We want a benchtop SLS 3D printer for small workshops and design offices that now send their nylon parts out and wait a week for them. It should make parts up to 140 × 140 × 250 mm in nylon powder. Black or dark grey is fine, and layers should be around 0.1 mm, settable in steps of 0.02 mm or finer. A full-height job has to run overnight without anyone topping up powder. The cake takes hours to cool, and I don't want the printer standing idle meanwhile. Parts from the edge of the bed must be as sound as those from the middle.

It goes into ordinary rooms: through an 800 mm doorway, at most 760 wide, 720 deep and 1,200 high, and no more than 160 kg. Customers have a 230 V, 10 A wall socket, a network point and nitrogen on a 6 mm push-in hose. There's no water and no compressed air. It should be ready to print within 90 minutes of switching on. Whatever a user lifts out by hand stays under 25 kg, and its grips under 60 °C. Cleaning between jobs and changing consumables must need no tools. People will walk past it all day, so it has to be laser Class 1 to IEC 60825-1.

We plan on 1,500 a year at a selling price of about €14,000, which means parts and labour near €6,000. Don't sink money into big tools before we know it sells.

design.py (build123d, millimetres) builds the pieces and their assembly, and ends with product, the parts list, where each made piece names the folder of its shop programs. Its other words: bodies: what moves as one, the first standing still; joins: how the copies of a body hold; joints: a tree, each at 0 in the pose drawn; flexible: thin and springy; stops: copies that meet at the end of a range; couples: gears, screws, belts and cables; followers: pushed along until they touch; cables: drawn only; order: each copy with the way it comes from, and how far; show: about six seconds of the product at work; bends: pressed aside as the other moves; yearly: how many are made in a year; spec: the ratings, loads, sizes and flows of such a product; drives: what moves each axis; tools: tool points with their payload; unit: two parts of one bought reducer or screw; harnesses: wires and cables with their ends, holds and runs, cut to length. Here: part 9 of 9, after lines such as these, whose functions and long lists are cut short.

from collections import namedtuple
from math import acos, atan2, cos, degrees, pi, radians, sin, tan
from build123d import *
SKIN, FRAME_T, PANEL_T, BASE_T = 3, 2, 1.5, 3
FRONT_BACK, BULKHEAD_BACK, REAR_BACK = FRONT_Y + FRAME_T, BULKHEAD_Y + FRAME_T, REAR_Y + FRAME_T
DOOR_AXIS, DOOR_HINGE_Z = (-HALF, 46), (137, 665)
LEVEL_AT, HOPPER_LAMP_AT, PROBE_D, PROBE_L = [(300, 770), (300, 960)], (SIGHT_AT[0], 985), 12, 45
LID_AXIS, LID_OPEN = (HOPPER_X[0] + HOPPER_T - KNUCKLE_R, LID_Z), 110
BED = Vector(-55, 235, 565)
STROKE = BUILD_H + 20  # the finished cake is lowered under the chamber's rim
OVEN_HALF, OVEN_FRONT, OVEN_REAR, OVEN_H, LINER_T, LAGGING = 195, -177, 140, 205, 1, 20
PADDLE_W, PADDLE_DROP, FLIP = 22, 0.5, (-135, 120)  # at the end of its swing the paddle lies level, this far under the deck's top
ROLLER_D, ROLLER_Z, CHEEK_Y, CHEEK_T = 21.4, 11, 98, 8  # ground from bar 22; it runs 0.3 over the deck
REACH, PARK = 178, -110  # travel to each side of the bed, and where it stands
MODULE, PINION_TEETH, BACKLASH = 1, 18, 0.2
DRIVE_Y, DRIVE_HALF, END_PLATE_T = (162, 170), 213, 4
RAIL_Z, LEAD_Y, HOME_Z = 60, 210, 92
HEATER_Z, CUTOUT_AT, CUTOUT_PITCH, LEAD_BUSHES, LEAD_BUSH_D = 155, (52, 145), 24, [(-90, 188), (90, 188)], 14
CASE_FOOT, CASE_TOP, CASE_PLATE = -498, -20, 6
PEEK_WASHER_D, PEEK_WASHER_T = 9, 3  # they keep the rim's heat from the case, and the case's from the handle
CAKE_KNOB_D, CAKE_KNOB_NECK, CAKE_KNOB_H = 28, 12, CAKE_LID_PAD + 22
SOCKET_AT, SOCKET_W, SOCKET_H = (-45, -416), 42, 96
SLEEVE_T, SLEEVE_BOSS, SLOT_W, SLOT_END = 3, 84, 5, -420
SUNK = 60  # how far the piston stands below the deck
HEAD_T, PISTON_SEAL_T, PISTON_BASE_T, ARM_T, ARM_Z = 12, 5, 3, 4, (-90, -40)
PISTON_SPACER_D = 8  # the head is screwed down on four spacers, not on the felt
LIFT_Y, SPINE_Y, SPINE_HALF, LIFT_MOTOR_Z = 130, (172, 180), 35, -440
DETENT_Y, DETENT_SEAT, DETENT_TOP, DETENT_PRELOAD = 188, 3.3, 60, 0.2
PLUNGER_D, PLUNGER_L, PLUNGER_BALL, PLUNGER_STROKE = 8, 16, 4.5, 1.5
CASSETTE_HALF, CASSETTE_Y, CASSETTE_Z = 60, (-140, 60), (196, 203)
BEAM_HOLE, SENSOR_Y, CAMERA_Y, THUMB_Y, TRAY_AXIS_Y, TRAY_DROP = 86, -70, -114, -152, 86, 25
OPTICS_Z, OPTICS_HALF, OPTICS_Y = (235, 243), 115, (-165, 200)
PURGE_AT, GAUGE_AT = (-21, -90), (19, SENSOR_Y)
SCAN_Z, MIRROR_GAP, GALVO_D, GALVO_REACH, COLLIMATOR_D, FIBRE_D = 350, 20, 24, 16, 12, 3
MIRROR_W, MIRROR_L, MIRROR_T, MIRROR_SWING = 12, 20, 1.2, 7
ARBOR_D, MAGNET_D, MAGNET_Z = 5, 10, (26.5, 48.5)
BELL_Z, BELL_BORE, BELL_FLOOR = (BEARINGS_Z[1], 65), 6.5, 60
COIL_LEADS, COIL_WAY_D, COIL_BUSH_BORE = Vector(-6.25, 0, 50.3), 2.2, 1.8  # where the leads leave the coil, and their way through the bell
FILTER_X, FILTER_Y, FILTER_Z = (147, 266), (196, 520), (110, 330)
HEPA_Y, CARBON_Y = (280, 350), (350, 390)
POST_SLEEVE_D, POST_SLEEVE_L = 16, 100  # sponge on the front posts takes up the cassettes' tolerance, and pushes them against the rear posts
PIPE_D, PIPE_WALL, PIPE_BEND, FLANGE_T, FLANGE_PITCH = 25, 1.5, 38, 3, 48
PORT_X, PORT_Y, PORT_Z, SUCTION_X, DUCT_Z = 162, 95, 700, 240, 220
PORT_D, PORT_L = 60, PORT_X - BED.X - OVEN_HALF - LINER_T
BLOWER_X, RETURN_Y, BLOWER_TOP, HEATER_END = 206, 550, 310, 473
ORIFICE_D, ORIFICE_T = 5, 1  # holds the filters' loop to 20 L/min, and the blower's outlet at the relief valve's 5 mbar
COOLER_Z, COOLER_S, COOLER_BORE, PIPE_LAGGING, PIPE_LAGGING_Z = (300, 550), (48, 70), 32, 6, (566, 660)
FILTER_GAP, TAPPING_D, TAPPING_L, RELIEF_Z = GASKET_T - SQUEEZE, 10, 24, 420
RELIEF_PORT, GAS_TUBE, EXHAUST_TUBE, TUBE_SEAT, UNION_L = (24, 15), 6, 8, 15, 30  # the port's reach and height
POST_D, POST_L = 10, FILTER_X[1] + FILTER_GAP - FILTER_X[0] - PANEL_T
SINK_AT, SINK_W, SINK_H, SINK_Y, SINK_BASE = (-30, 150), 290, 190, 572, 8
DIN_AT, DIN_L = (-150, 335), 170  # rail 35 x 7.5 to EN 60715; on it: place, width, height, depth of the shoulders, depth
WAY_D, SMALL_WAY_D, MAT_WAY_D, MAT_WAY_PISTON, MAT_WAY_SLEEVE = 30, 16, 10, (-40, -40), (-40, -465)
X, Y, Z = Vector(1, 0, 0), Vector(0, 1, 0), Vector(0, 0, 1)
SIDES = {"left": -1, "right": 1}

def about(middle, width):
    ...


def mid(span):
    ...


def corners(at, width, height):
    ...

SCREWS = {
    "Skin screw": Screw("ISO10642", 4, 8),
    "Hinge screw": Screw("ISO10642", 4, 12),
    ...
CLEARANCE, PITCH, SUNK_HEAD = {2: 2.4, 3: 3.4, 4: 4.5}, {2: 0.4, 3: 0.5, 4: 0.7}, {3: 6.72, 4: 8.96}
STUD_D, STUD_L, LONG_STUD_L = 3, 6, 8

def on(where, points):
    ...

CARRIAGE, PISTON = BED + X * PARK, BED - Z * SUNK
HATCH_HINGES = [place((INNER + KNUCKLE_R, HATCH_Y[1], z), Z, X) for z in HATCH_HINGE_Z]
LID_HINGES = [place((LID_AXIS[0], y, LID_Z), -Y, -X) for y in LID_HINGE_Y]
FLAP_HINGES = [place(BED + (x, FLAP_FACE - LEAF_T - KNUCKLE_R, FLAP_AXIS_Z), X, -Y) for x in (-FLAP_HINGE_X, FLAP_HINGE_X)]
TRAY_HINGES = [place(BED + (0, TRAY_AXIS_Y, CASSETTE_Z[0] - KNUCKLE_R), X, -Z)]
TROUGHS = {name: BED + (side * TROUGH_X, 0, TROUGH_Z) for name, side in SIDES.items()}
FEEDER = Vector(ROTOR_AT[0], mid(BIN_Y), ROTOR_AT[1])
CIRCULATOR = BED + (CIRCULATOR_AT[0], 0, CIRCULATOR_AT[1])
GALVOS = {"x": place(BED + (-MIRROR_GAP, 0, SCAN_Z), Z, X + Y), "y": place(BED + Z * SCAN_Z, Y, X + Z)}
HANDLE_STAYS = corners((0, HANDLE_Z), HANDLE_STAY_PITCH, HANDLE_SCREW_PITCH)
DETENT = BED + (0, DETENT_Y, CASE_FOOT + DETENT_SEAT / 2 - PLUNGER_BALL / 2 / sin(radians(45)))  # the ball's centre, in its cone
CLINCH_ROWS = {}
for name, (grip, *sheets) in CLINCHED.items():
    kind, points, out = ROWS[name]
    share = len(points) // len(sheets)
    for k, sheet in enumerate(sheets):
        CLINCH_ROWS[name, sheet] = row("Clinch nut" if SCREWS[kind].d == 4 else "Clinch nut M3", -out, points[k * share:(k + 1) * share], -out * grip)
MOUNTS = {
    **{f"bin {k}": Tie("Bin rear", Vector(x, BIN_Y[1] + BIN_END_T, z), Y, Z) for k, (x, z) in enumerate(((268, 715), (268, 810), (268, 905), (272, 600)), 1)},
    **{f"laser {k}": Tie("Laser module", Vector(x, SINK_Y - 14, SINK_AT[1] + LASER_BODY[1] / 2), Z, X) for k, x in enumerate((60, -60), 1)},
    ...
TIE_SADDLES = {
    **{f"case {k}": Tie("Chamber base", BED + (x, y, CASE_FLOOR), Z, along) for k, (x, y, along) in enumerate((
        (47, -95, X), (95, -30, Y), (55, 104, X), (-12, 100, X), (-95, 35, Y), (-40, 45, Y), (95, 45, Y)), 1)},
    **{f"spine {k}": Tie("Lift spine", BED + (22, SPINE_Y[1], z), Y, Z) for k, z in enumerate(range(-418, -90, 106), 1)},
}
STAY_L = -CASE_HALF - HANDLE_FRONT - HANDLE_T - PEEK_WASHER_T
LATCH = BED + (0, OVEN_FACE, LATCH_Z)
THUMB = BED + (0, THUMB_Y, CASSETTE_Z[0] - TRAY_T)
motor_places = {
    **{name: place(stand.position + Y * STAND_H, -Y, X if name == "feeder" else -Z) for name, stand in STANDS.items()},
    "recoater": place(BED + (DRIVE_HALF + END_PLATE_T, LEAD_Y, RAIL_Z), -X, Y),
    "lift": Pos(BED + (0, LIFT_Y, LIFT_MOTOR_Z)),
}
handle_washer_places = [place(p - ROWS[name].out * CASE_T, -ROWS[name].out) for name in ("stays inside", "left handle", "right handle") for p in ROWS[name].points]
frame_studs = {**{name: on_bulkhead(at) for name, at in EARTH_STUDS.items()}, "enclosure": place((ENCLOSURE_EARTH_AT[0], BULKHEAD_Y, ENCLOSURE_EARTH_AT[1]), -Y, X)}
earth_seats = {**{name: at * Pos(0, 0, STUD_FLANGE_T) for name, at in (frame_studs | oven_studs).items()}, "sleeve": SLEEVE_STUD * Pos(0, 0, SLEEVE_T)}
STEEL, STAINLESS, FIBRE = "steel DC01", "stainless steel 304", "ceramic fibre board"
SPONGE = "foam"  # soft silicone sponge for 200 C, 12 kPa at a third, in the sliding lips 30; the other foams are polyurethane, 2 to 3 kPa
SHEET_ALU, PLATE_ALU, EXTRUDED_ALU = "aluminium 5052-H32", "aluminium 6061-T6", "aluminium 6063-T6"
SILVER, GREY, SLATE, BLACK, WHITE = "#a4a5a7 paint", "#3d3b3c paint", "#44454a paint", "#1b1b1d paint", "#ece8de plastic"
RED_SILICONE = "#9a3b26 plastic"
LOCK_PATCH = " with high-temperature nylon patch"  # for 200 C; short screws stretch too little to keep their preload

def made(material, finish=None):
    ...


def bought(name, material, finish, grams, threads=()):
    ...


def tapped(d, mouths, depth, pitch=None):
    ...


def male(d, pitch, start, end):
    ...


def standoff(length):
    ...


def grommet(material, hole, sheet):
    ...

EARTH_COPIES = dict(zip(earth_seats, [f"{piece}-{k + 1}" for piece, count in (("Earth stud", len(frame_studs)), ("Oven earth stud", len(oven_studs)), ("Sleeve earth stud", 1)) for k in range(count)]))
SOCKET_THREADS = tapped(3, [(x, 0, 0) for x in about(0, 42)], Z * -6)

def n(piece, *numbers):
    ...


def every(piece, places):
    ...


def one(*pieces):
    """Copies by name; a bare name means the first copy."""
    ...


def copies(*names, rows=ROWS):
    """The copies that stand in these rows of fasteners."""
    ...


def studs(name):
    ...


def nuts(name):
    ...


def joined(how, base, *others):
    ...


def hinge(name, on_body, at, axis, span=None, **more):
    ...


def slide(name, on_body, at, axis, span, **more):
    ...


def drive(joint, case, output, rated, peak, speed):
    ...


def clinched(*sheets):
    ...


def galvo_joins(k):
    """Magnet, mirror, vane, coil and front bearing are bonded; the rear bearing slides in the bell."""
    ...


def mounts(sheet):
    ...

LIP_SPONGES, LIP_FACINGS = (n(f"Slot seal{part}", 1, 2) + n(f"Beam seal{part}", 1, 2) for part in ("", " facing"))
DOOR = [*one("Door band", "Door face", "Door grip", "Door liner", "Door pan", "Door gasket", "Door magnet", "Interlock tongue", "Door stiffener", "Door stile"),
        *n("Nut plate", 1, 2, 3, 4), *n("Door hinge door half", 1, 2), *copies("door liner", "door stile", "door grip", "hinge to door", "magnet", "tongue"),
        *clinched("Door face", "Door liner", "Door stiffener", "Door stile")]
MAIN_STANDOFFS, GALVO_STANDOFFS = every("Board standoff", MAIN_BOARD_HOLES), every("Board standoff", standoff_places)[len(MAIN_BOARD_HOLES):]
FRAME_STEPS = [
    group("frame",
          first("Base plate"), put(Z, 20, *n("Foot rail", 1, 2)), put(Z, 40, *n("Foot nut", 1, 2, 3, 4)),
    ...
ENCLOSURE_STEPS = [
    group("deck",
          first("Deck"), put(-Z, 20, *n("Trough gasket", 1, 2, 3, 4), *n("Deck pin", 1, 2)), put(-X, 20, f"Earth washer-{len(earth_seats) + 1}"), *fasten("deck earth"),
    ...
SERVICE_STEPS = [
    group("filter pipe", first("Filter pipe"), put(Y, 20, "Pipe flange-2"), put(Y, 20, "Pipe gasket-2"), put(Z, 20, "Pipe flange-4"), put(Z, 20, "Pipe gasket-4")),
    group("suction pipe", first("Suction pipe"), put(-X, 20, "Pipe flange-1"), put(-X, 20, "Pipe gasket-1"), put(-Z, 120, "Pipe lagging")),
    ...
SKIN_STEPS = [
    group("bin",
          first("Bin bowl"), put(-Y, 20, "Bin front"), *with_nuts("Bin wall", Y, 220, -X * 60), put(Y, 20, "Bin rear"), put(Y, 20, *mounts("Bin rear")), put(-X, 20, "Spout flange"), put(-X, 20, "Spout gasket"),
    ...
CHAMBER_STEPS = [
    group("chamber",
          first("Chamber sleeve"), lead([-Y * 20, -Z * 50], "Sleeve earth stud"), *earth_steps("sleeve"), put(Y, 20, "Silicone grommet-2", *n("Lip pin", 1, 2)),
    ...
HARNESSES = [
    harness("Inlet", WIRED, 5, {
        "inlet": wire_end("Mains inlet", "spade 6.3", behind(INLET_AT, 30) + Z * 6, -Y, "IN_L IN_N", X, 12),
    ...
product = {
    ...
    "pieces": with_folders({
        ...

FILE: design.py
        "Piston spacer": bought(f"stainless spacer sleeve 4.3 x {PISTON_SPACER_D} x {PISTON_SEAL_T}", STAINLESS, "stainless steel", 1.4),
        "Piston heater": bought("silicone heater mat 24 V 50 W with thermistor and thermal fuse", "silicone", "#b5482a plastic", 25),
        "Wall heater": bought("silicone heater mat 230 V 70 W with thermistor and thermal fuse", "silicone", "#b5482a plastic", 90),
        "Chamber insulation": made(FIBRE, WHITE),
        "Slot wall heater": bought("silicone heater mat 230 V 25 W with thermal fuse", "silicone", "#b5482a plastic", 35),
        "Slot wall insulation": made(FIBRE, WHITE),
        "Chamber front shell": made(SHEET_ALU),
        "Chamber rear shell": made(SHEET_ALU),
        "Seam strap": made(SHEET_ALU),
        "Chamber handle": made(SHEET_ALU),
        "Handle stay": standoff(STAY_L),
        "Handle washer": bought(f"PEEK spacer washer 4.3 x {PEEK_WASHER_D} x {PEEK_WASHER_T}", "PEEK", "#b9a88c plastic", 0.2),
        "Handle pad": made("silicone", "black rubber"),
        "Cake lid": made(SHEET_ALU),
        "Cake lid pad": made(SPONGE, "black rubber"),
        "Cake lid knob": bought(f"waisted pull knob {CAKE_KNOB_D} x {CAKE_KNOB_H}, neck {CAKE_KNOB_NECK}, heat-stabilised, with brass insert M4", "PA6-GF30", "black plastic", 13, tapped(4, [(0, 0, 0)], Z * 10)),
        "Chamber socket": bought("recessed panel socket: M23, 19 poles, 63 V 5 A, and M12 power, 2 poles with leading earth, 630 V 12 A", "PA6-GF30", "black plastic", 95, tapped(3, [(0, 0, z) for z in about(0, SOCKET_H + 20)], Y * 7)),
        "Silicone grommet": grommet("silicone", MAT_WAY_D, SLEEVE_T),
        # cassette and optics
        "Window collar": made(PLATE_ALU),
        "Collar gasket": made(SPONGE, RED_SILICONE),
        "Collar insulation": made(FIBRE, WHITE),
        "Tray block": made(PLATE_ALU),
        "Cassette tray": made(STAINLESS),
        "Cassette frame": made(PLATE_ALU),
        "Cassette gasket": made(SPONGE, "black rubber"),
        "Cassette laser pane": bought("coated quartz window 95 x 95 x 2", "glass", "clear", 40),
        "Cassette camera pane": bought("quartz window 59 x 41 x 2", "glass", "clear", 11),
        "Thumb screw": bought("knurled thumb screw M4 x 20, with collar, head 16 x 9.5", STAINLESS, "stainless steel", 9, male(4, 0.7, 0, -20)),
        "Laser window": bought("fused silica laser window 94 x 3, coated for 1070 nm", "glass", "clear", 46),
        "Optics plate": made(PLATE_ALU),
        "Optics hood": made(SHEET_ALU, BLACK),
        "Optics hood end": made(SHEET_ALU, BLACK),
        "Optics hood back": made(SHEET_ALU, BLACK),
        "Hood gasket": made("foam", "black rubber"),
        "Galvo column": made(PLATE_ALU),
        "Galvo block": made(PLATE_ALU),
        "Galvo housing": made("free-cutting steel 11SMnPb30", "nickel"),
        "Galvo coil": made("copper winding", "copper"),
        "Galvo shaft": made("stainless steel 303"),
        "Galvo magnet": bought("tube magnet 10 x 5.1 x 22, magnetised across, neodymium N42SH, 150 C", "neodymium magnet", "nickel", 9.6),
        "Bearing inner ring": {"bought": "BEARING 684"},
        "Bearing outer ring": {"bought": "BEARING 684"},
        "Wave washer": {**bought("wave spring washer for bearing 684, 8.8 x 7.2 x 0.1, free height 1, 6 N", "spring steel", "bright steel", 0.02), "flexible": True},
        "Galvo end bell": made(PLATE_ALU, "black anodised aluminium"),

        "Vane stop pin": {"bought": "ISO2338 2x6"},
        "Lead bush": bought(f"PEEK tubing {COIL_WAY_D} x {COIL_BUSH_BORE}, cut to {BELL_FLOOR - BELL_Z[0]}", "PEEK", "#b9a88c plastic", 0.01),
        "Detector vane": made(STAINLESS),
        "Detector board": made("FR4", "#1d6b3a plastic"),
        "Galvo mirror": bought("silicon mirror plate 20 x 12 x 1.2, coated for 1070 nm", "glass", "chrome", 0.7),
        "Collimator": bought("fibre collimator with focusing lens f 400, 1070 nm, 12 x 65", STAINLESS, "stainless steel", 40),
        "Infrared sensor": bought("infrared temperature sensor head M12 x 1, 5 V", STAINLESS, "stainless steel", 30, male(12, 1, 0, -16)),
        "Sensor wedge": made(EXTRUDED_ALU),
        "Lens shroud": made(EXTRUDED_ALU),
        "Camera": bought("USB camera module with wide-angle lens and LED ring light, 5 V 2 W", "aluminium", "black paint", 35),
        "Purge fitting": bought("all-metal push-in fitting M5 for tube 6, FKM seals, 150 C", "brass", "nickel", 11, male(5, 0.8, 0, -4)),
        "Pressure sensor": bought("gauge pressure sensor M5, 0 to 0.5 mbar, 5 V, with lead", STAINLESS, "stainless steel", 16, male(5, 0.8, 0, -5)),
        # gas circuit and electrics
        "Filter box": made(STAINLESS),
        "Filter post": made(STAINLESS),
        "Post sleeve": bought(f"silicone sponge tube {POST_D} x {POST_SLEEVE_D}, {POST_SLEEVE_L} long", SPONGE, "black rubber", 5),
        "Filter gasket": made(SPONGE, "black rubber"),
        "Filter cover": made(STAINLESS),
        "HEPA filter": bought("HEPA H13 filter cassette 213 x 115.5 x 70", "glass fibre", WHITE, 420),
        "Carbon filter": bought("activated carbon filter cassette 213 x 115.5 x 40", "carbon", "black plastic", 560),
        "Relief valve": bought("poppet relief valve M12 x 1, opens at 5 mbar, outlet push-in 8", "brass", "nickel", 45, male(PROBE_D, 1, 0, -9)),
        "Weld socket": bought(f"weld-on socket M12 x 1 for tube {PIPE_D}, stainless", STAINLESS, "stainless steel", 16, tapped(PROBE_D, [(0, 0, TAPPING_L)], Z * -11, 1)),
        "Filter floor seal": made(SPONGE, "black rubber"),
        "Filter wall seal": made(SPONGE, "black rubber"),
        "Filter pipe": made(STAINLESS),
        "Gas cooler": made(EXTRUDED_ALU),
        "Pipe lagging": bought(f"glass fibre pipe sleeve {PIPE_D} x {PIPE_LAGGING}, 94 long", "glass fibre", WHITE, 12),
        "Pipe gasket": made("silicone", RED_SILICONE),
        "Pipe gland": made("silicone", RED_SILICONE),
        "Gland plate": made(STAINLESS),
        "Orifice plate": made(STAINLESS),
        "Suction pipe": made(STAINLESS),
        "Return pipe": made(STAINLESS),
        "Pipe flange": made(STAINLESS),
        "Blower": bought("brushless radial blower 24 V 30 W, hot gas", "aluminium", "aluminium", 620, tapped(4, [(x, 0, z) for x, z in corners((0, 0), 66, 66)], Y * 9) + tapped(4, [(x, RETURN_Y - FILTER_Y[1], BLOWER_TOP - DUCT_Z) for x in about(0, FLANGE_PITCH)], Z * -6)),
        "Gas valve": bought("solenoid valve 2/2 for nitrogen, 24 V 4 W, push-in 6", "brass", "black plastic", 160),
        "Gas regulator": bought("miniature gas pressure regulator, preset to 0.2 bar, with orifice for 5 L/min, push-in 6", "aluminium", "black plastic", 90),
        "Gas inlet": bought("push-in bulkhead union 6 mm, M14 x 1", "brass", "nickel", 25, male(14, 1, 0, -UNION_L)),
        "Gas inlet nut": bought("panel nut M14 x 1", "brass", "nickel", 4, tapped(14, [(0, 0, 0)], Z * 4, 1)),
        "Exhaust union": bought("push-in bulkhead union 8 mm, M16 x 1", "brass", "nickel", 34, male(16, 1, 0, -UNION_L)),
        "Exhaust union nut": bought("panel nut M16 x 1", "brass", "nickel", 4, tapped(16, [(0, 0, 0)], Z * 4, 1)),
        "Heat sink": made(EXTRUDED_ALU),
        "Sink spacer": standoff(SINK_Y - BULKHEAD_BACK),
        "Laser module": bought("ytterbium fibre laser module 1070 nm, 30 W light, 24 V 130 W", "aluminium", "black paint", 3200),
        "Fan": bought("axial fan 120 x 120 x 25, 24 V 4 W, with tabs and M4 inserts", "PBT-GF30", "black plastic", 170, tapped(4, [(*at, 0) for at in corners((0, 0), 105, 105)], Z * 10)),
        "Power supply": bought("enclosed power supply 24 V 350 W, 14.6 A, 215 x 115 x 30", "aluminium", "aluminium", 760, tapped(4, [(*at, 0) for at in corners((0, 0), 150, 50)], Z * 4)),
        "Solid state relay": bought("solid state relay 10 A, 24 to 380 V AC, control 3 to 32 V DC", "PBT-GF30", "black plastic", 103),
        "Lamp relay": bought("solid state relay, 4 channels of 5 A on a common line, 24 to 280 V AC, control 4 to 32 V DC", "PBT-GF30", "black plastic", 120),
        "DIN rail": bought(f"top-hat rail 35 x 7.5 to EN 60715, {DIN_L} long", "steel", "zinc steel", 58),
        "End clamp": bought("screw end clamp for top-hat rail, 8 wide", "PA6", "light grey plastic", 9),
        "Distribution block": bought("rail distribution block, 12 bridged terminals 2.5 mm2, 24 A", "PA6-GF30 V0", "light grey plastic", 48),
        "Contactor": bought("miniature rail contactor, 3 poles, 20 A resistive, coil 24 V 3 W", "PA6-GF30 V0", "light grey plastic", 190),
        "Fuse holder": bought("rail fuse holder, line and neutral, with fuse 250 V 2 A", "PA6-GF30 V0", "light grey plastic", 60),
        "Earth stud": bought("flanged earthing weld stud M4 x 9, tinned steel", "mild steel S235", "zinc steel", 1.9, male(4, 0.7, 2, 11)),
        "Oven earth stud": bought("flanged earthing weld stud M4 x 9, stainless", STAINLESS, "stainless steel", 1.9, male(4, 0.7, 2, 11)),
        "Sleeve earth stud": {"bought": "STUD M4x10"},
        "Earth washer": bought("toothed lock washer M4, DIN 6797 A, 4.3 x 8 x 0.5", "spring steel", "zinc steel", 0.1),
        "Earth nut": {"bought": "ISO4032 M4"},
        "Earth tab": bought("angled earthing tab 6.3 x 0.8 with toothed eye M3, tinned", "brass", "nickel", 0.8),
        "Grommet": grommet("rubber EPDM", WAY_D, FRAME_T),
        "Small grommet": grommet("rubber EPDM", SMALL_WAY_D, FRAME_T),
        "Fibre grommet": {**grommet("rubber EPDM", SMALL_WAY_D, FRAME_T), "bought": f"split sealing grommet, hole {SMALL_WAY_D}, sheet {FRAME_T}, cable {FIBRE_D}"},
        "Mains inlet": bought("IEC 60320 C20 inlet with line filter, 250 V 16 A", "PA6", "black plastic", 110, SOCKET_THREADS),
        "Breaker": bought("rocker circuit breaker, 2 poles, 250 V 10 A", "PA6", "black plastic", 50, SOCKET_THREADS),
        "Network socket": bought("RJ45 panel socket", "PA6", "black plastic", 15, SOCKET_THREADS),
        "USB socket": bought("USB-B panel socket", "PA6", "black plastic", 12, SOCKET_THREADS),
        "Main board": made("FR4", "#1d6b3a plastic"),
        "Galvo board": made("FR4", "#1d6b3a plastic"),
        "Board standoff": {"bought": "STANDOFF M3x10"},
        "Tie mount": bought("self-adhesive cable tie mount 12.5 x 12.5, heat-stabilised", "PA6", "black plastic", 0.4),
        "Tie saddle": bought("screw-mounted cable tie saddle 14 x 8, for M3, PEEK", "PEEK", "#b9a88c plastic", 0.3),
        # fasteners
        "Aluminium stud": bought("flangeless weld stud M3 x 6, aluminium", SHEET_ALU, "aluminium", 0.1, male(3, 0.5, 0, STUD_L)),
        "Long clinch stud": {"bought": "STUD M3x8", "finish": SLATE},  # painted with the hopper; those of screen and tray stay bare
        "Clinch stud": {"bought": "STUD M3x6"},
        "Stud nut": {"bought": "ISO4032 M3"},
        "Clinch nut": {"bought": "CLINCH M4"},
        "Clinch nut M3": {"bought": "CLINCH M3"},  # the hardened grade, as most stand in stainless sheet
        **{kind: {"bought": f"{s.standard} M{s.d}x{s.length}{LOCK_PATCH if s.length <= 10 else ''}",
                  "finish": "blackened steel" if kind in ("Hopper screw", "Apron screw", "Panel screw", "Cap screw M4x12") else "stainless steel"} for kind, s in SCREWS.items()},
    }),
    "bodies": {
        "frame": one("Base plate"),
        "door": DOOR,
        "hatch": [*one("Hatch", "Hatch keeper"), *n("Hinge moving leaf", 1, 2), *studs("hatch"), *nuts("hatch")],
        "lid": [*one("Hopper lid", "Lid stay", "Lid ledge", "Lid seal"), *n("Lid end", 1, 2), *n("Hinge moving leaf", 3, 4), *studs("lid"), *nuts("lid")],
        "oven door": [*one("Oven door rail", "Oven door glass", "Oven door knob"), *n("Hinge moving leaf", 5, 6), *one("Glazing channel", "Glazing bar"), *copies("flap rail", "glazing")],
        "latch": one("Latch button"),
        "tray": [*one("Cassette tray", "Cassette frame", "Cassette gasket", "Cassette laser pane", "Cassette camera pane", "Hinge moving leaf-7"), *studs("tray"), *nuts("tray")],
        "tray screw": one("Thumb screw"),
        "feeder": [*one("Feeder rotor", "Feeder shaft", "Feeder coupling", "Feeder motor shaft"), *copies("feeder coupling", "feeder flag"), *n("Feeder seal", 1, 2), *n("Rotor cap", 1, 2)],
        **{f"{name} flipper": [*(f"Flipper {part}-{k}" for part in ("shaft", "paddle", "coupling", "coupling disc", "coupling hub", "motor shaft")), *copies(f"{name} coupling", f"{name} flag")] for k, name in enumerate(SIDES, 1)},
        "recoater": [*one("Recoater saddle", "Recoater beam", "Recoater cap", "Recoater nut", "Rail block-1", "Guide shoe", "Shoe pad"), *n("Roller shim", 1, 2, 3), *n("Roller cheek", 1, 2), *n("Bush", 5, 6), *n("Datum pin", 5, 6),
                     *copies("saddle", "beam", "cheeks", "shoe", "nose", "recoater nut")],
        "recoater screw": one("Recoater screw"),
        "roller": [*one("Recoater roller", "Roller pinion"), *copies("pinion")],
        "chamber": [*one("Chamber base", "Chamber top", "Chamber rim", "Chamber seal", "Chamber sleeve", "Lift spine", "Lift motor plate", "Lift motor", "Rail-2", "Bush-10",
                         "Chamber front shell", "Chamber rear shell", "Chamber handle", "Chamber socket", "Silicone grommet-2"),
                    *n("Seal strip", 1, 2), *n("Wall heater", 1, 2, 3), *n("Chamber insulation", 1, 2, 3), *every("Handle stay", HANDLE_STAYS), *every("Handle washer", handle_washer_places), *n("Handle pad", 1, 2, 3),
                    *n("Datum pin", 3, 4), *n("Stop pin", 1, 2), *n("Limit plate", 1, 2), *n("Home sensor", 5, 6), *n("Panel nut M8", 9, 10, 11, 12), *copies("limit plates", "chamber earth"),
                    *[copy for piece in ("Slot seal", "Slot seal facing", "Lip carrier", "Lip spring", "Lip pin", "Slot wall heater", "Slot wall insulation", "Sleeve pin", "Skid") for copy in n(piece, 1, 2)],
                    *n("Rim washer", 1, 2, 3, 4), *one("Sleeve earth stud", f"Earth washer-{len(earth_seats)}", f"Earth nut-{len(earth_seats)}"),
                    *every("Tie saddle", TIE_SADDLES), *copies("chamber base ties", "lift spine ties"), *n("Seam strap", 1, 2), *clinched("Chamber handle", *n("Seam strap", 1, 2)),
                    *copies("sleeve", "chamber rim", "spine top", "spine foot", "lift rail", "lift motor plate", "lift motor", "seal strips", "case front", "case rear",
                            "stays inside", "stays outside", "chamber socket", *(f"{name} {part}" for name in SIDES for part in ("case front", "case rear", "seam", "seam foot", "handle")))],
        "piston": [*one("Piston head", "Piston seal", "Piston base", "Piston heater", "Lift arm", "Lift bracket", "Lift nut", "Rail block-2", "Silicone grommet-1"),
                   *n("Piston spacer", 1, 2, 3, 4), *copies("piston", "lift arm", "lift bracket", "lift nut")],
        "lift screw": one("Lift screw"),
        "detent": one("Ball plunger ball"),
        **{f"{name} mirror": [f"Galvo shaft-{k}", f"Galvo magnet-{k}", f"Galvo mirror-{k}", f"Detector vane-{k}", *n("Bearing inner ring", 2 * k - 1, 2 * k)] for k, name in enumerate(GALVOS, 1)},
    },
    "joins": [
        # MIG stitch welds in the frame, TIG seams on stainless and aluminium sheet, stud welds
        *joined("weld", "Base plate", "Left bay wall", "Right bay wall", "Bulkhead", "Front frame", "Rear frame"),
        *[join for k in (1, 2) for join in joined("weld", f"Foot rail-{k}", "Base plate", "Front frame", "Rear frame", *n("Foot nut", 2 * k - 1, 2 * k))],
        *joined("weld", "Front frame", "Left bay wall", "Right bay wall", "Left frame", "Right frame", "Cable pocket"),
        *joined("weld", "Bulkhead", "Left bay wall", "Right bay wall", "Left frame", "Right frame", *every("Earth stud", frame_studs)),
        *joined("weld", "Rear frame", "Left frame", "Right frame"), *joined("weld", "Left frame", *n("Hinge doubler", 1, 2)),
        *joined("weld", "Door face", "Door stiffener", "Door stile"), *joined("weld", "Door stile", *n("Nut plate", 1, 2, 3, 4)), *joined("weld", "Door liner", "Door pan"),
        *joined("weld", "Hatch", *studs("hatch")), *joined("weld", "Right skin", *studs("skin")),
        *joined("weld", "Hopper rim", "Hopper front", "Hopper rear"),
        *joined("weld", "Hopper front", *n("Hopper lug", 1, 2, 5)), *joined("weld", "Hopper rear", *n("Hopper lug", 3, 4, 6)),
        *joined("weld", "Hopper lid", *n("Lid end", 1, 2), "Lid stay", "Lid ledge"), *joined("weld", "Hopper side", *n("Finger cheek", 1, 2)),
        *joined("weld", "Bin front", "Bin bowl", "Bin wall"), *joined("weld", "Bin rear", "Bin bowl", "Bin wall"), *joined("weld", "Spout flange", "Bin front", "Bin rear"),
        *joined("weld", "Oven liner", "Liner front", "Gas port", EARTH_COPIES["liner"]), *joined("weld", "Oven rear wall", *n("Lip rib", 1, 2), "Nozzle baffle", EARTH_COPIES["wall"]),
        *[[EARTH_COPIES[f"{name} bank"], f"Lamp end plate-{2 * k}", "weld"] for k, name in enumerate(SIDES, 1)], *joined("weld", "Feeder rotor", *n("Rotor cap", 1, 2)),
        *[[f"Lip spring-{k}", f"Lip carrier-{k}", "weld"] for k in (1, 2, 3, 4)],  # one spot, at a middle crest
        *[join for k in (1, 2) for end in (2 * k - 1, 2 * k) for join in joined("weld", f"Lamp end plate-{end}", f"Lamp housing-{k}", f"Lamp reflector-{k}", f"Lamp mask-{k}")],
        *[[f"Flipper paddle-{k}", f"Flipper shaft-{k}", "weld"] for k in (1, 2)],
        *joined("weld", "Piston base", "Lift arm"), *joined("weld", "Optics hood", *n("Optics hood end", 1, 2)), *joined("weld", "Filter box", *n("Filter post", 1, 2, 3, 4)),
        *joined("weld", "Suction pipe", "Pipe flange-1"), *joined("weld", "Filter pipe", *n("Pipe flange", 2, 4)), *joined("weld", "Return pipe", "Pipe flange-3", "Weld socket"),
        # acrylic foam tape on the cold skins, silicone adhesive on seals, panes, heaters and insulation; only the fascia's tape is drawn
        *joined("glue", "Door face", "Door band"), *joined("glue", "Door liner", "Door gasket"), *joined("glue", "Fascia tape", "Fascia carrier", "Fascia"),
        *joined("glue", "Fascia carrier", "Sounder"), *joined("glue", "Right frame", "Hand pocket"), *joined("glue", "Right trim", "Strike plate"), *joined("glue", "Hatch", "Hatch keeper"),
        *joined("glue", "Hopper front", "Sight window"), *joined("glue", "Lid seal", "Hopper lid", "Lid ledge", *n("Lid end", 1, 2)), *joined("glue", "Filter cover", "Filter gasket"),
        *joined("glue", "Oven liner", "Left insulation", "Right insulation", "Top insulation"),
        *joined("glue", "Filter box", "Filter floor seal", *n("Filter wall seal", 1, 2)), *joined("glue", "Suction pipe", "Pipe lagging"), *[[f"Pipe gasket-{k}", f"Pipe flange-{k}", "glue"] for k in (1, 2, 3, 4)],
        *[[f"Post sleeve-{k}", f"Filter post-{k}", "glue"] for k in (1, 2)],
        *joined("glue", "Spout flange", "Spout gasket"), *joined("glue", "Bin front", "Window gasket"), *joined("glue", "Feeder rotor", *n("Feeder seal", 1, 2)),
        *joined("glue", "Deck", *n("Trough gasket", 1, 2, 3, 4)), *joined("glue", "Oven front plate", "Oven door seal", *n("Oven door buffer", 1, 2)),
        *joined("glue", "Oven door glass", "Glazing channel", "Oven door knob"), *joined("glue", "Oven door rail", "Glazing channel"), *joined("glue", "Front frame", "Edge guard"),
        *[join for k, sponge in enumerate(LIP_SPONGES, 1) for join in joined("glue", sponge, LIP_FACINGS[k - 1], f"Lip carrier-{k}")],
        *joined("glue", "Heater duct", "Air heater", "Duct lagging"),  # ceramic cement; the duct's other end slides in the circulator's socket
        *joined("glue", "Window collar", "Collar gasket", "Collar insulation"), *joined("glue", "Optics hood back", "Hood gasket"),
        *joined("glue", "Oven rear wall", "Deck", "Liner seal", *n("Ceramic bush", 1, 2)), *joined("glue", "Oven liner", "Liner seal"),
        *joined("glue", "Cassette frame", "Cassette laser pane", "Cassette camera pane", "Cassette gasket"), *joined("glue", "Optics plate", "Laser window", "Lens shroud"),
        *joined("glue", "Chamber rim", "Chamber seal"), *joined("glue", "Piston head", "Piston heater"), *joined("glue", "Chamber sleeve", *n("Wall heater", 1, 2, 3)),
        *joined("glue", "Chamber sleeve", *n("Slot wall heater", 1, 2)), *joined("press", "Chamber base", *n("Sleeve pin", 1, 2)),
        *[[f"{piece}-{k}", f"{base}-{k}", "glue"] for piece, base in (("Slot wall insulation", "Slot wall heater"), ("Glide strip", "Chamber guide")) for k in (1, 2)],
        *[[f"Chamber insulation-{k}", f"Wall heater-{k}", "glue"] for k in (1, 2, 3)], *joined("glue", "Chamber handle", *n("Handle pad", 1, 2, 3)),
        *[join for sheet in dict.fromkeys(tie.sheet for tie in MOUNTS.values()) for join in joined("glue", sheet, *mounts(sheet))],
        *joined("rests", "Cassette tray", "Cassette frame"),
        *joined("glue", "Cake lid pad", "Cake lid"), *joined("rests", "Top cover", "Cake lid"),
        *joined("clamp", "DIN rail", *n("End clamp", 1, 2)),
        *[[f"Bush-{k}", seat, "press"] for k, seat in enumerate(one(*n("Trough end", 1, 2, 3, 4), *n("Roller cheek", 1, 2), "Bin front", "Bin rear", "Recoater bearing plate", "Chamber top"), 1)],
        *[[f"Shaft seal-{k}", f"Trough end-{k}", "press"] for k in (1, 2, 3, 4)],
        # standoffs, nuts and studs clinch themselves into the sheet, and pins are m6 in reamed holes; all are drawn at their holes' size
        *joined("press", "Bulkhead", *MAIN_STANDOFFS), *joined("press", "Optics shelf", *GALVO_STANDOFFS),
        *[join for sheet in dict.fromkeys(sheet for _, sheet in CLINCH_ROWS) for join in joined("press", sheet, *clinched(sheet))],
        *joined("press", "Oven liner", *studs("banks")), *joined("press", "Rear panel", *studs("panel earth")),
        *[join for sheet, name in (("Hopper lid", "lid"), ("Hopper rim", "rim"), ("Fascia carrier", "screen"), ("Cassette tray", "tray")) for join in joined("press", sheet, *studs(name))],
        *joined("press", "Drive plate", *n("Datum pin", 1, 2)), *joined("press", "Lift spine", *n("Datum pin", 3, 4), *n("Stop pin", 1, 2)),
        *joined("press", "Deck", *n("Drive pin", 1, 2), *n("Deck pin", 1, 2)), *joined("press", "Recoater saddle", *n("Datum pin", 5, 6)),
        *joined("press", "Chamber sleeve", *n("Lip pin", 1, 2), "Sleeve earth stud"), *joined("press", "Guide shoe", "Shoe pad"),
        *galvo_joins(1), *galvo_joins(2),
    ],
    "joints": [
        hinge("door", "frame", (*DOOR_AXIS, mid(DOOR_HINGE_Z)), -Z, [0, 180], holds_by=one("Door magnet", "Strike plate")),
        hinge("hatch", "frame", HATCH_HINGES[0].position, Z, [0, 180], holds_by=one("Hatch keeper", "Hatch catch")),
        hinge("lid", "frame", LID_HINGES[0].position, -Y, [0, LID_OPEN], holds_by="hand"),  # its weight keeps it shut, or on its stay
        hinge("latch", "frame", LATCH, Y, after={"door": 110}, holds_by=one("Latch housing", "Latch button")),
        hinge("oven door", "frame", FLAP_HINGES[0].position, X, [0, 185], after={"door": 110, "latch": 180}, holds_by="hand"),  # latched when shut; open, it hangs
        {**hinge("tray screw", "frame", THUMB, -Z, [0, 4400], comes_out=True), "type": "screw", "pitch": PITCH[4]},
        hinge("tray", "frame", TRAY_HINGES[0].position, X, [0, TRAY_DROP], after={"tray screw": 4400}, holds_by="hand"),  # screwed up when shut; open, it rests on its tails
        slide("chamber", "frame", BED + Z * CASE_FOOT, -Y, [0, 400], after={"door": 110}, comes_out=True, holds_by=one("Ball plunger ball", "Chamber base")),
        slide("detent", "frame", DETENT, Z, [DETENT_PRELOAD - PLUNGER_STROKE, DETENT_PRELOAD]),
        slide("piston", "chamber", PISTON + (0, SPINE_Y[0], mid(ARM_Z)), Z, [SUNK - STROKE, SUNK]),
        hinge("lift screw", "chamber", motor_places["lift"].position, Z),
        slide("recoater", "frame", CARRIAGE + (0, DRIVE_Y[1], RAIL_Z), X, [-REACH - PARK, REACH - PARK]),
        hinge("recoater screw", "frame", motor_places["recoater"].position, X),
        hinge("roller", "recoater", CARRIAGE + Z * ROLLER_Z, Y),
        *[hinge(f"{name} flipper", "frame", TROUGHS[name], Y * side, list(FLIP)) for name, side in SIDES.items()],  # they swing to and fro, always under the roller's path
        hinge("feeder", "frame", FEEDER, Y),
        *[hinge(f"{name} mirror", "frame", on(at, [Z * mid(MAGNET_Z)])[0], at.z_axis.direction, [-MIRROR_SWING, MIRROR_SWING]) for name, at in GALVOS.items()],
    ],
    "stops": [
        {"joint": "door", "at": 0, "between": one("Door magnet", "Strike plate")},
        {"joint": "door", "at": 180, "between": one("Door band", "Left skin")},
        {"joint": "lid", "at": LID_OPEN, "between": one("Lid stay", "Hopper rim")},
        {"joint": "hatch", "at": 0, "between": one("Hatch", "Right frame")},
        {"joint": "oven door", "at": 0, "between": one("Oven door glass", "Oven door seal")},
        {"joint": "oven door", "at": 185, "between": one("Oven door glass", "Oven door buffer")},
        {"joint": "tray", "at": TRAY_DROP, "between": one("Cassette tray", "Oven liner")},
        {"joint": "chamber", "at": 0, "between": one("Chamber rear shell", "Chamber stop")},
    ],
    "couples": [
        {"follows": "lift screw", "drive": "piston", "ratio": -360 / 2, "between": one("Lift screw", "Lift nut"), "unit": True},
        {"follows": "recoater screw", "drive": "recoater", "ratio": -360 / 8, "between": one("Recoater screw", "Recoater nut"), "unit": True},
        {"follows": "roller", "drive": "recoater", "ratio": -degrees(2 / (MODULE * PINION_TEETH)), "between": one("Roller pinion", "Roller rack")},
    ],
    "followers": [{"joint": "detent", "between": one("Ball plunger ball", "Chamber base"), "toward": 1}],
    "bends": [one(part, "Lift arm" if k <= 2 else "Recoater beam") for k, sponge in enumerate(LIP_SPONGES, 1) for part in (sponge, LIP_FACINGS[k - 1])],
    "drives": [
        drive("piston", "Lift motor", "Lift screw", 260, 400, 15),
        drive("recoater", "Recoater motor", "Recoater screw", 90, 160, 80),
        drive("left flipper", "Flipper motor-1", "Flipper motor shaft-1", 0.28, 0.42, 360),
        drive("right flipper", "Flipper motor-2", "Flipper motor shaft-2", 0.28, 0.42, 360),
        drive("feeder", "Feeder motor", "Feeder motor shaft", 4, 5, 60),
        *[drive(f"{name} mirror", f"Galvo coil-{k}", f"Galvo magnet-{k}", 0.006, 0.019, 1025) for k, name in enumerate(GALVOS, 1)],  # at 0.5 A and 1.5 A
    ],
    "tools": [{"on": "Piston head-1", "at": list(PISTON), "payload_kg": 6.6}],
    # Supplies and loads, each with its harness
    #   230 V 7.5 A: C20 inlet with filter > breaker 10 A (Inlet) > contactor and 24 V supply (Mains); the inlet's earth has a stud of its own (Earth), the rear panel a strap (Panel earth)
    #     contactor > relay 1, four channels > four quartz lamps, 200 W each (Heaters, Left lamps, Right lamps); relay 2 > air heater, 300 W (Heaters);
    #     relay 3 > fuse 2 A > a clamped rubber cord and a plug of their own > five wall heaters, 260 W (Chamber cable, Build chamber)
    #     earth > air heater and both lamp housings (Heaters, Left lamps, Right lamps); liner, rear wall and deck (Enclosure earth); the chamber's sleeve and base (Build chamber)
    #   24 V 14.6 A, its 0 V earthed (Low voltage): laser module 5.4 A; main board 8.8 A, fused 10 A; contactor coil, in series with the door switch and the oven's cut-out
    #     main board > both flipper motors and home sensors (Flippers); recoater motor and sensor, cut-out, air thermistor, circulator 0.4 A (Recoater);
    #       feeder motor and sensor, level sensors, lamp (Hopper); lift motor, limit sensors, piston heater 2.1 A, four thermistors (Chamber cable, Build chamber);
    #       relay inputs, blower, two rear fans, bay fan, door switch, whose second channel enables the laser (Lower bay);
    #       gas valve, upper fan, and 24 V with CAN to the touchscreen and the galvo board (Upper bay)
    #     galvo board > two detector boards (Mirrors) > their coils, 15 V pulsed, 0.5 A (X coil, Y coil); infrared and pressure sensor at 5 V (Bed sensors); laser control, beside the fibre (Laser)
    #     touchscreen > network and USB sockets (Data), camera (Camera), tag reader (Card reader), loudspeaker (Sounder)
    #   nitrogen: inlet > valve (Nitrogen inlet) > regulator (Nitrogen link) > purge fitting (Nitrogen purge) > camera's pocket > enclosure > cooler > filters > blower,
    #     and from there > orifice > air heater > enclosure, or > relief valve > rear union (Exhaust); the blower's speed holds the enclosure at 0.05 mbar
    #     hot loop: enclosure > circulator > duct > air heater > baffle > enclosure; with 4 W/K the heater gives all its 300 W up to 140 C, and 130 W net at 170 C
    "cables": [],
    "harnesses": HARNESSES,
    "order": [*FRAME_STEPS, *ENCLOSURE_STEPS, *SERVICE_STEPS, *CHAMBER_STEPS, *SKIN_STEPS],
    "show": [
        {"move": {"door": 115, "lid": 100, "hatch": 100}, "seconds": 1.2},
        {"move": {"chamber": 200}, "seconds": 0.7},
        {"move": {"chamber": 0, "latch": 180}, "seconds": 0.7},
        {"move": {"oven door": 180, "piston": SUNK, "feeder": 90}, "seconds": 0.8},
        {"move": {"recoater": -REACH - PARK, "left flipper": FLIP[1]}, "seconds": 0.5},
        {"move": {"recoater": REACH - PARK}, "seconds": 1.2, "steady": True},
        {"move": {"x mirror": 6, "y mirror": -6, "left flipper": 0, "right flipper": FLIP[1]}, "seconds": 0.4},
        {"move": {"x mirror": -6, "y mirror": 6, "piston": SUNK - 2}, "seconds": 0.4},
        {"move": {"recoater": 0}, "seconds": 1, "steady": True},
        {"move": {"piston": SUNK - STROKE, "right flipper": 0}, "seconds": 0.8},
    ],
    "spec": {
        "size": [685, 674, 1065],
        "grams": 132000,  # printer 121 kg and one empty build chamber 11 kg, without powder
        "volts": 230,
        "watts": 1725,
        "hot": {"Air heater-1": 200, "Piston heater-1": 150, **dict.fromkeys(n("Wall heater", 1, 2, 3) + n("Slot wall heater", 1, 2), 150)},
        "work": [{"drive": "piston", "by": "motor", "out": "piston", "travel": STROKE, "newtons": 120, "rated": 260},
                 {"drive": "recoater", "by": "motor", "out": "recoater", "travel": 2 * REACH, "newtons": 20, "rated": 90}],
        "loads": [{"on": "Piston head-1", "newtons": 65, "way": [0, 0, -1]}, {"on": "Bin bowl-1", "newtons": 70, "way": [0, 0, -1]}],
        "flows": [{"of": "nitrogen", "bar": 0.005, "in": list(start), "out": list(end), "bore": size} for start, end, size in (
            (BED + (*PURGE_AT, OPTICS_Z[1] + 10), BED + (0, SENSOR_Y, CASSETTE_Z[0]), 2),
            (Vector(PORT_X - PORT_L / 2, PORT_Y, PORT_Z), Vector(SUCTION_X, HEPA_Y[0] - 20, DUCT_Z), 10),
            (Vector(BLOWER_X, CARBON_Y[1] + 20, DUCT_Z), BED + (0, OVEN_REAR + 10, HEATER_Z), ORIFICE_D - 1),
            (CIRCULATOR + Y * (OVEN_REAR + 10), BED + (0, OVEN_REAR + 10, HEATER_Z), 20))],
        "mates": [["Gas inlet-1", "push-in 6"], ["Exhaust union-1", "push-in 8"], ["Motor stand-1", "NEMA 17 mount"], ["Recoater motor plate-1", "NEMA 17 mount"], ["Lift motor plate-1", "NEMA 17 mount"]],
    },
}
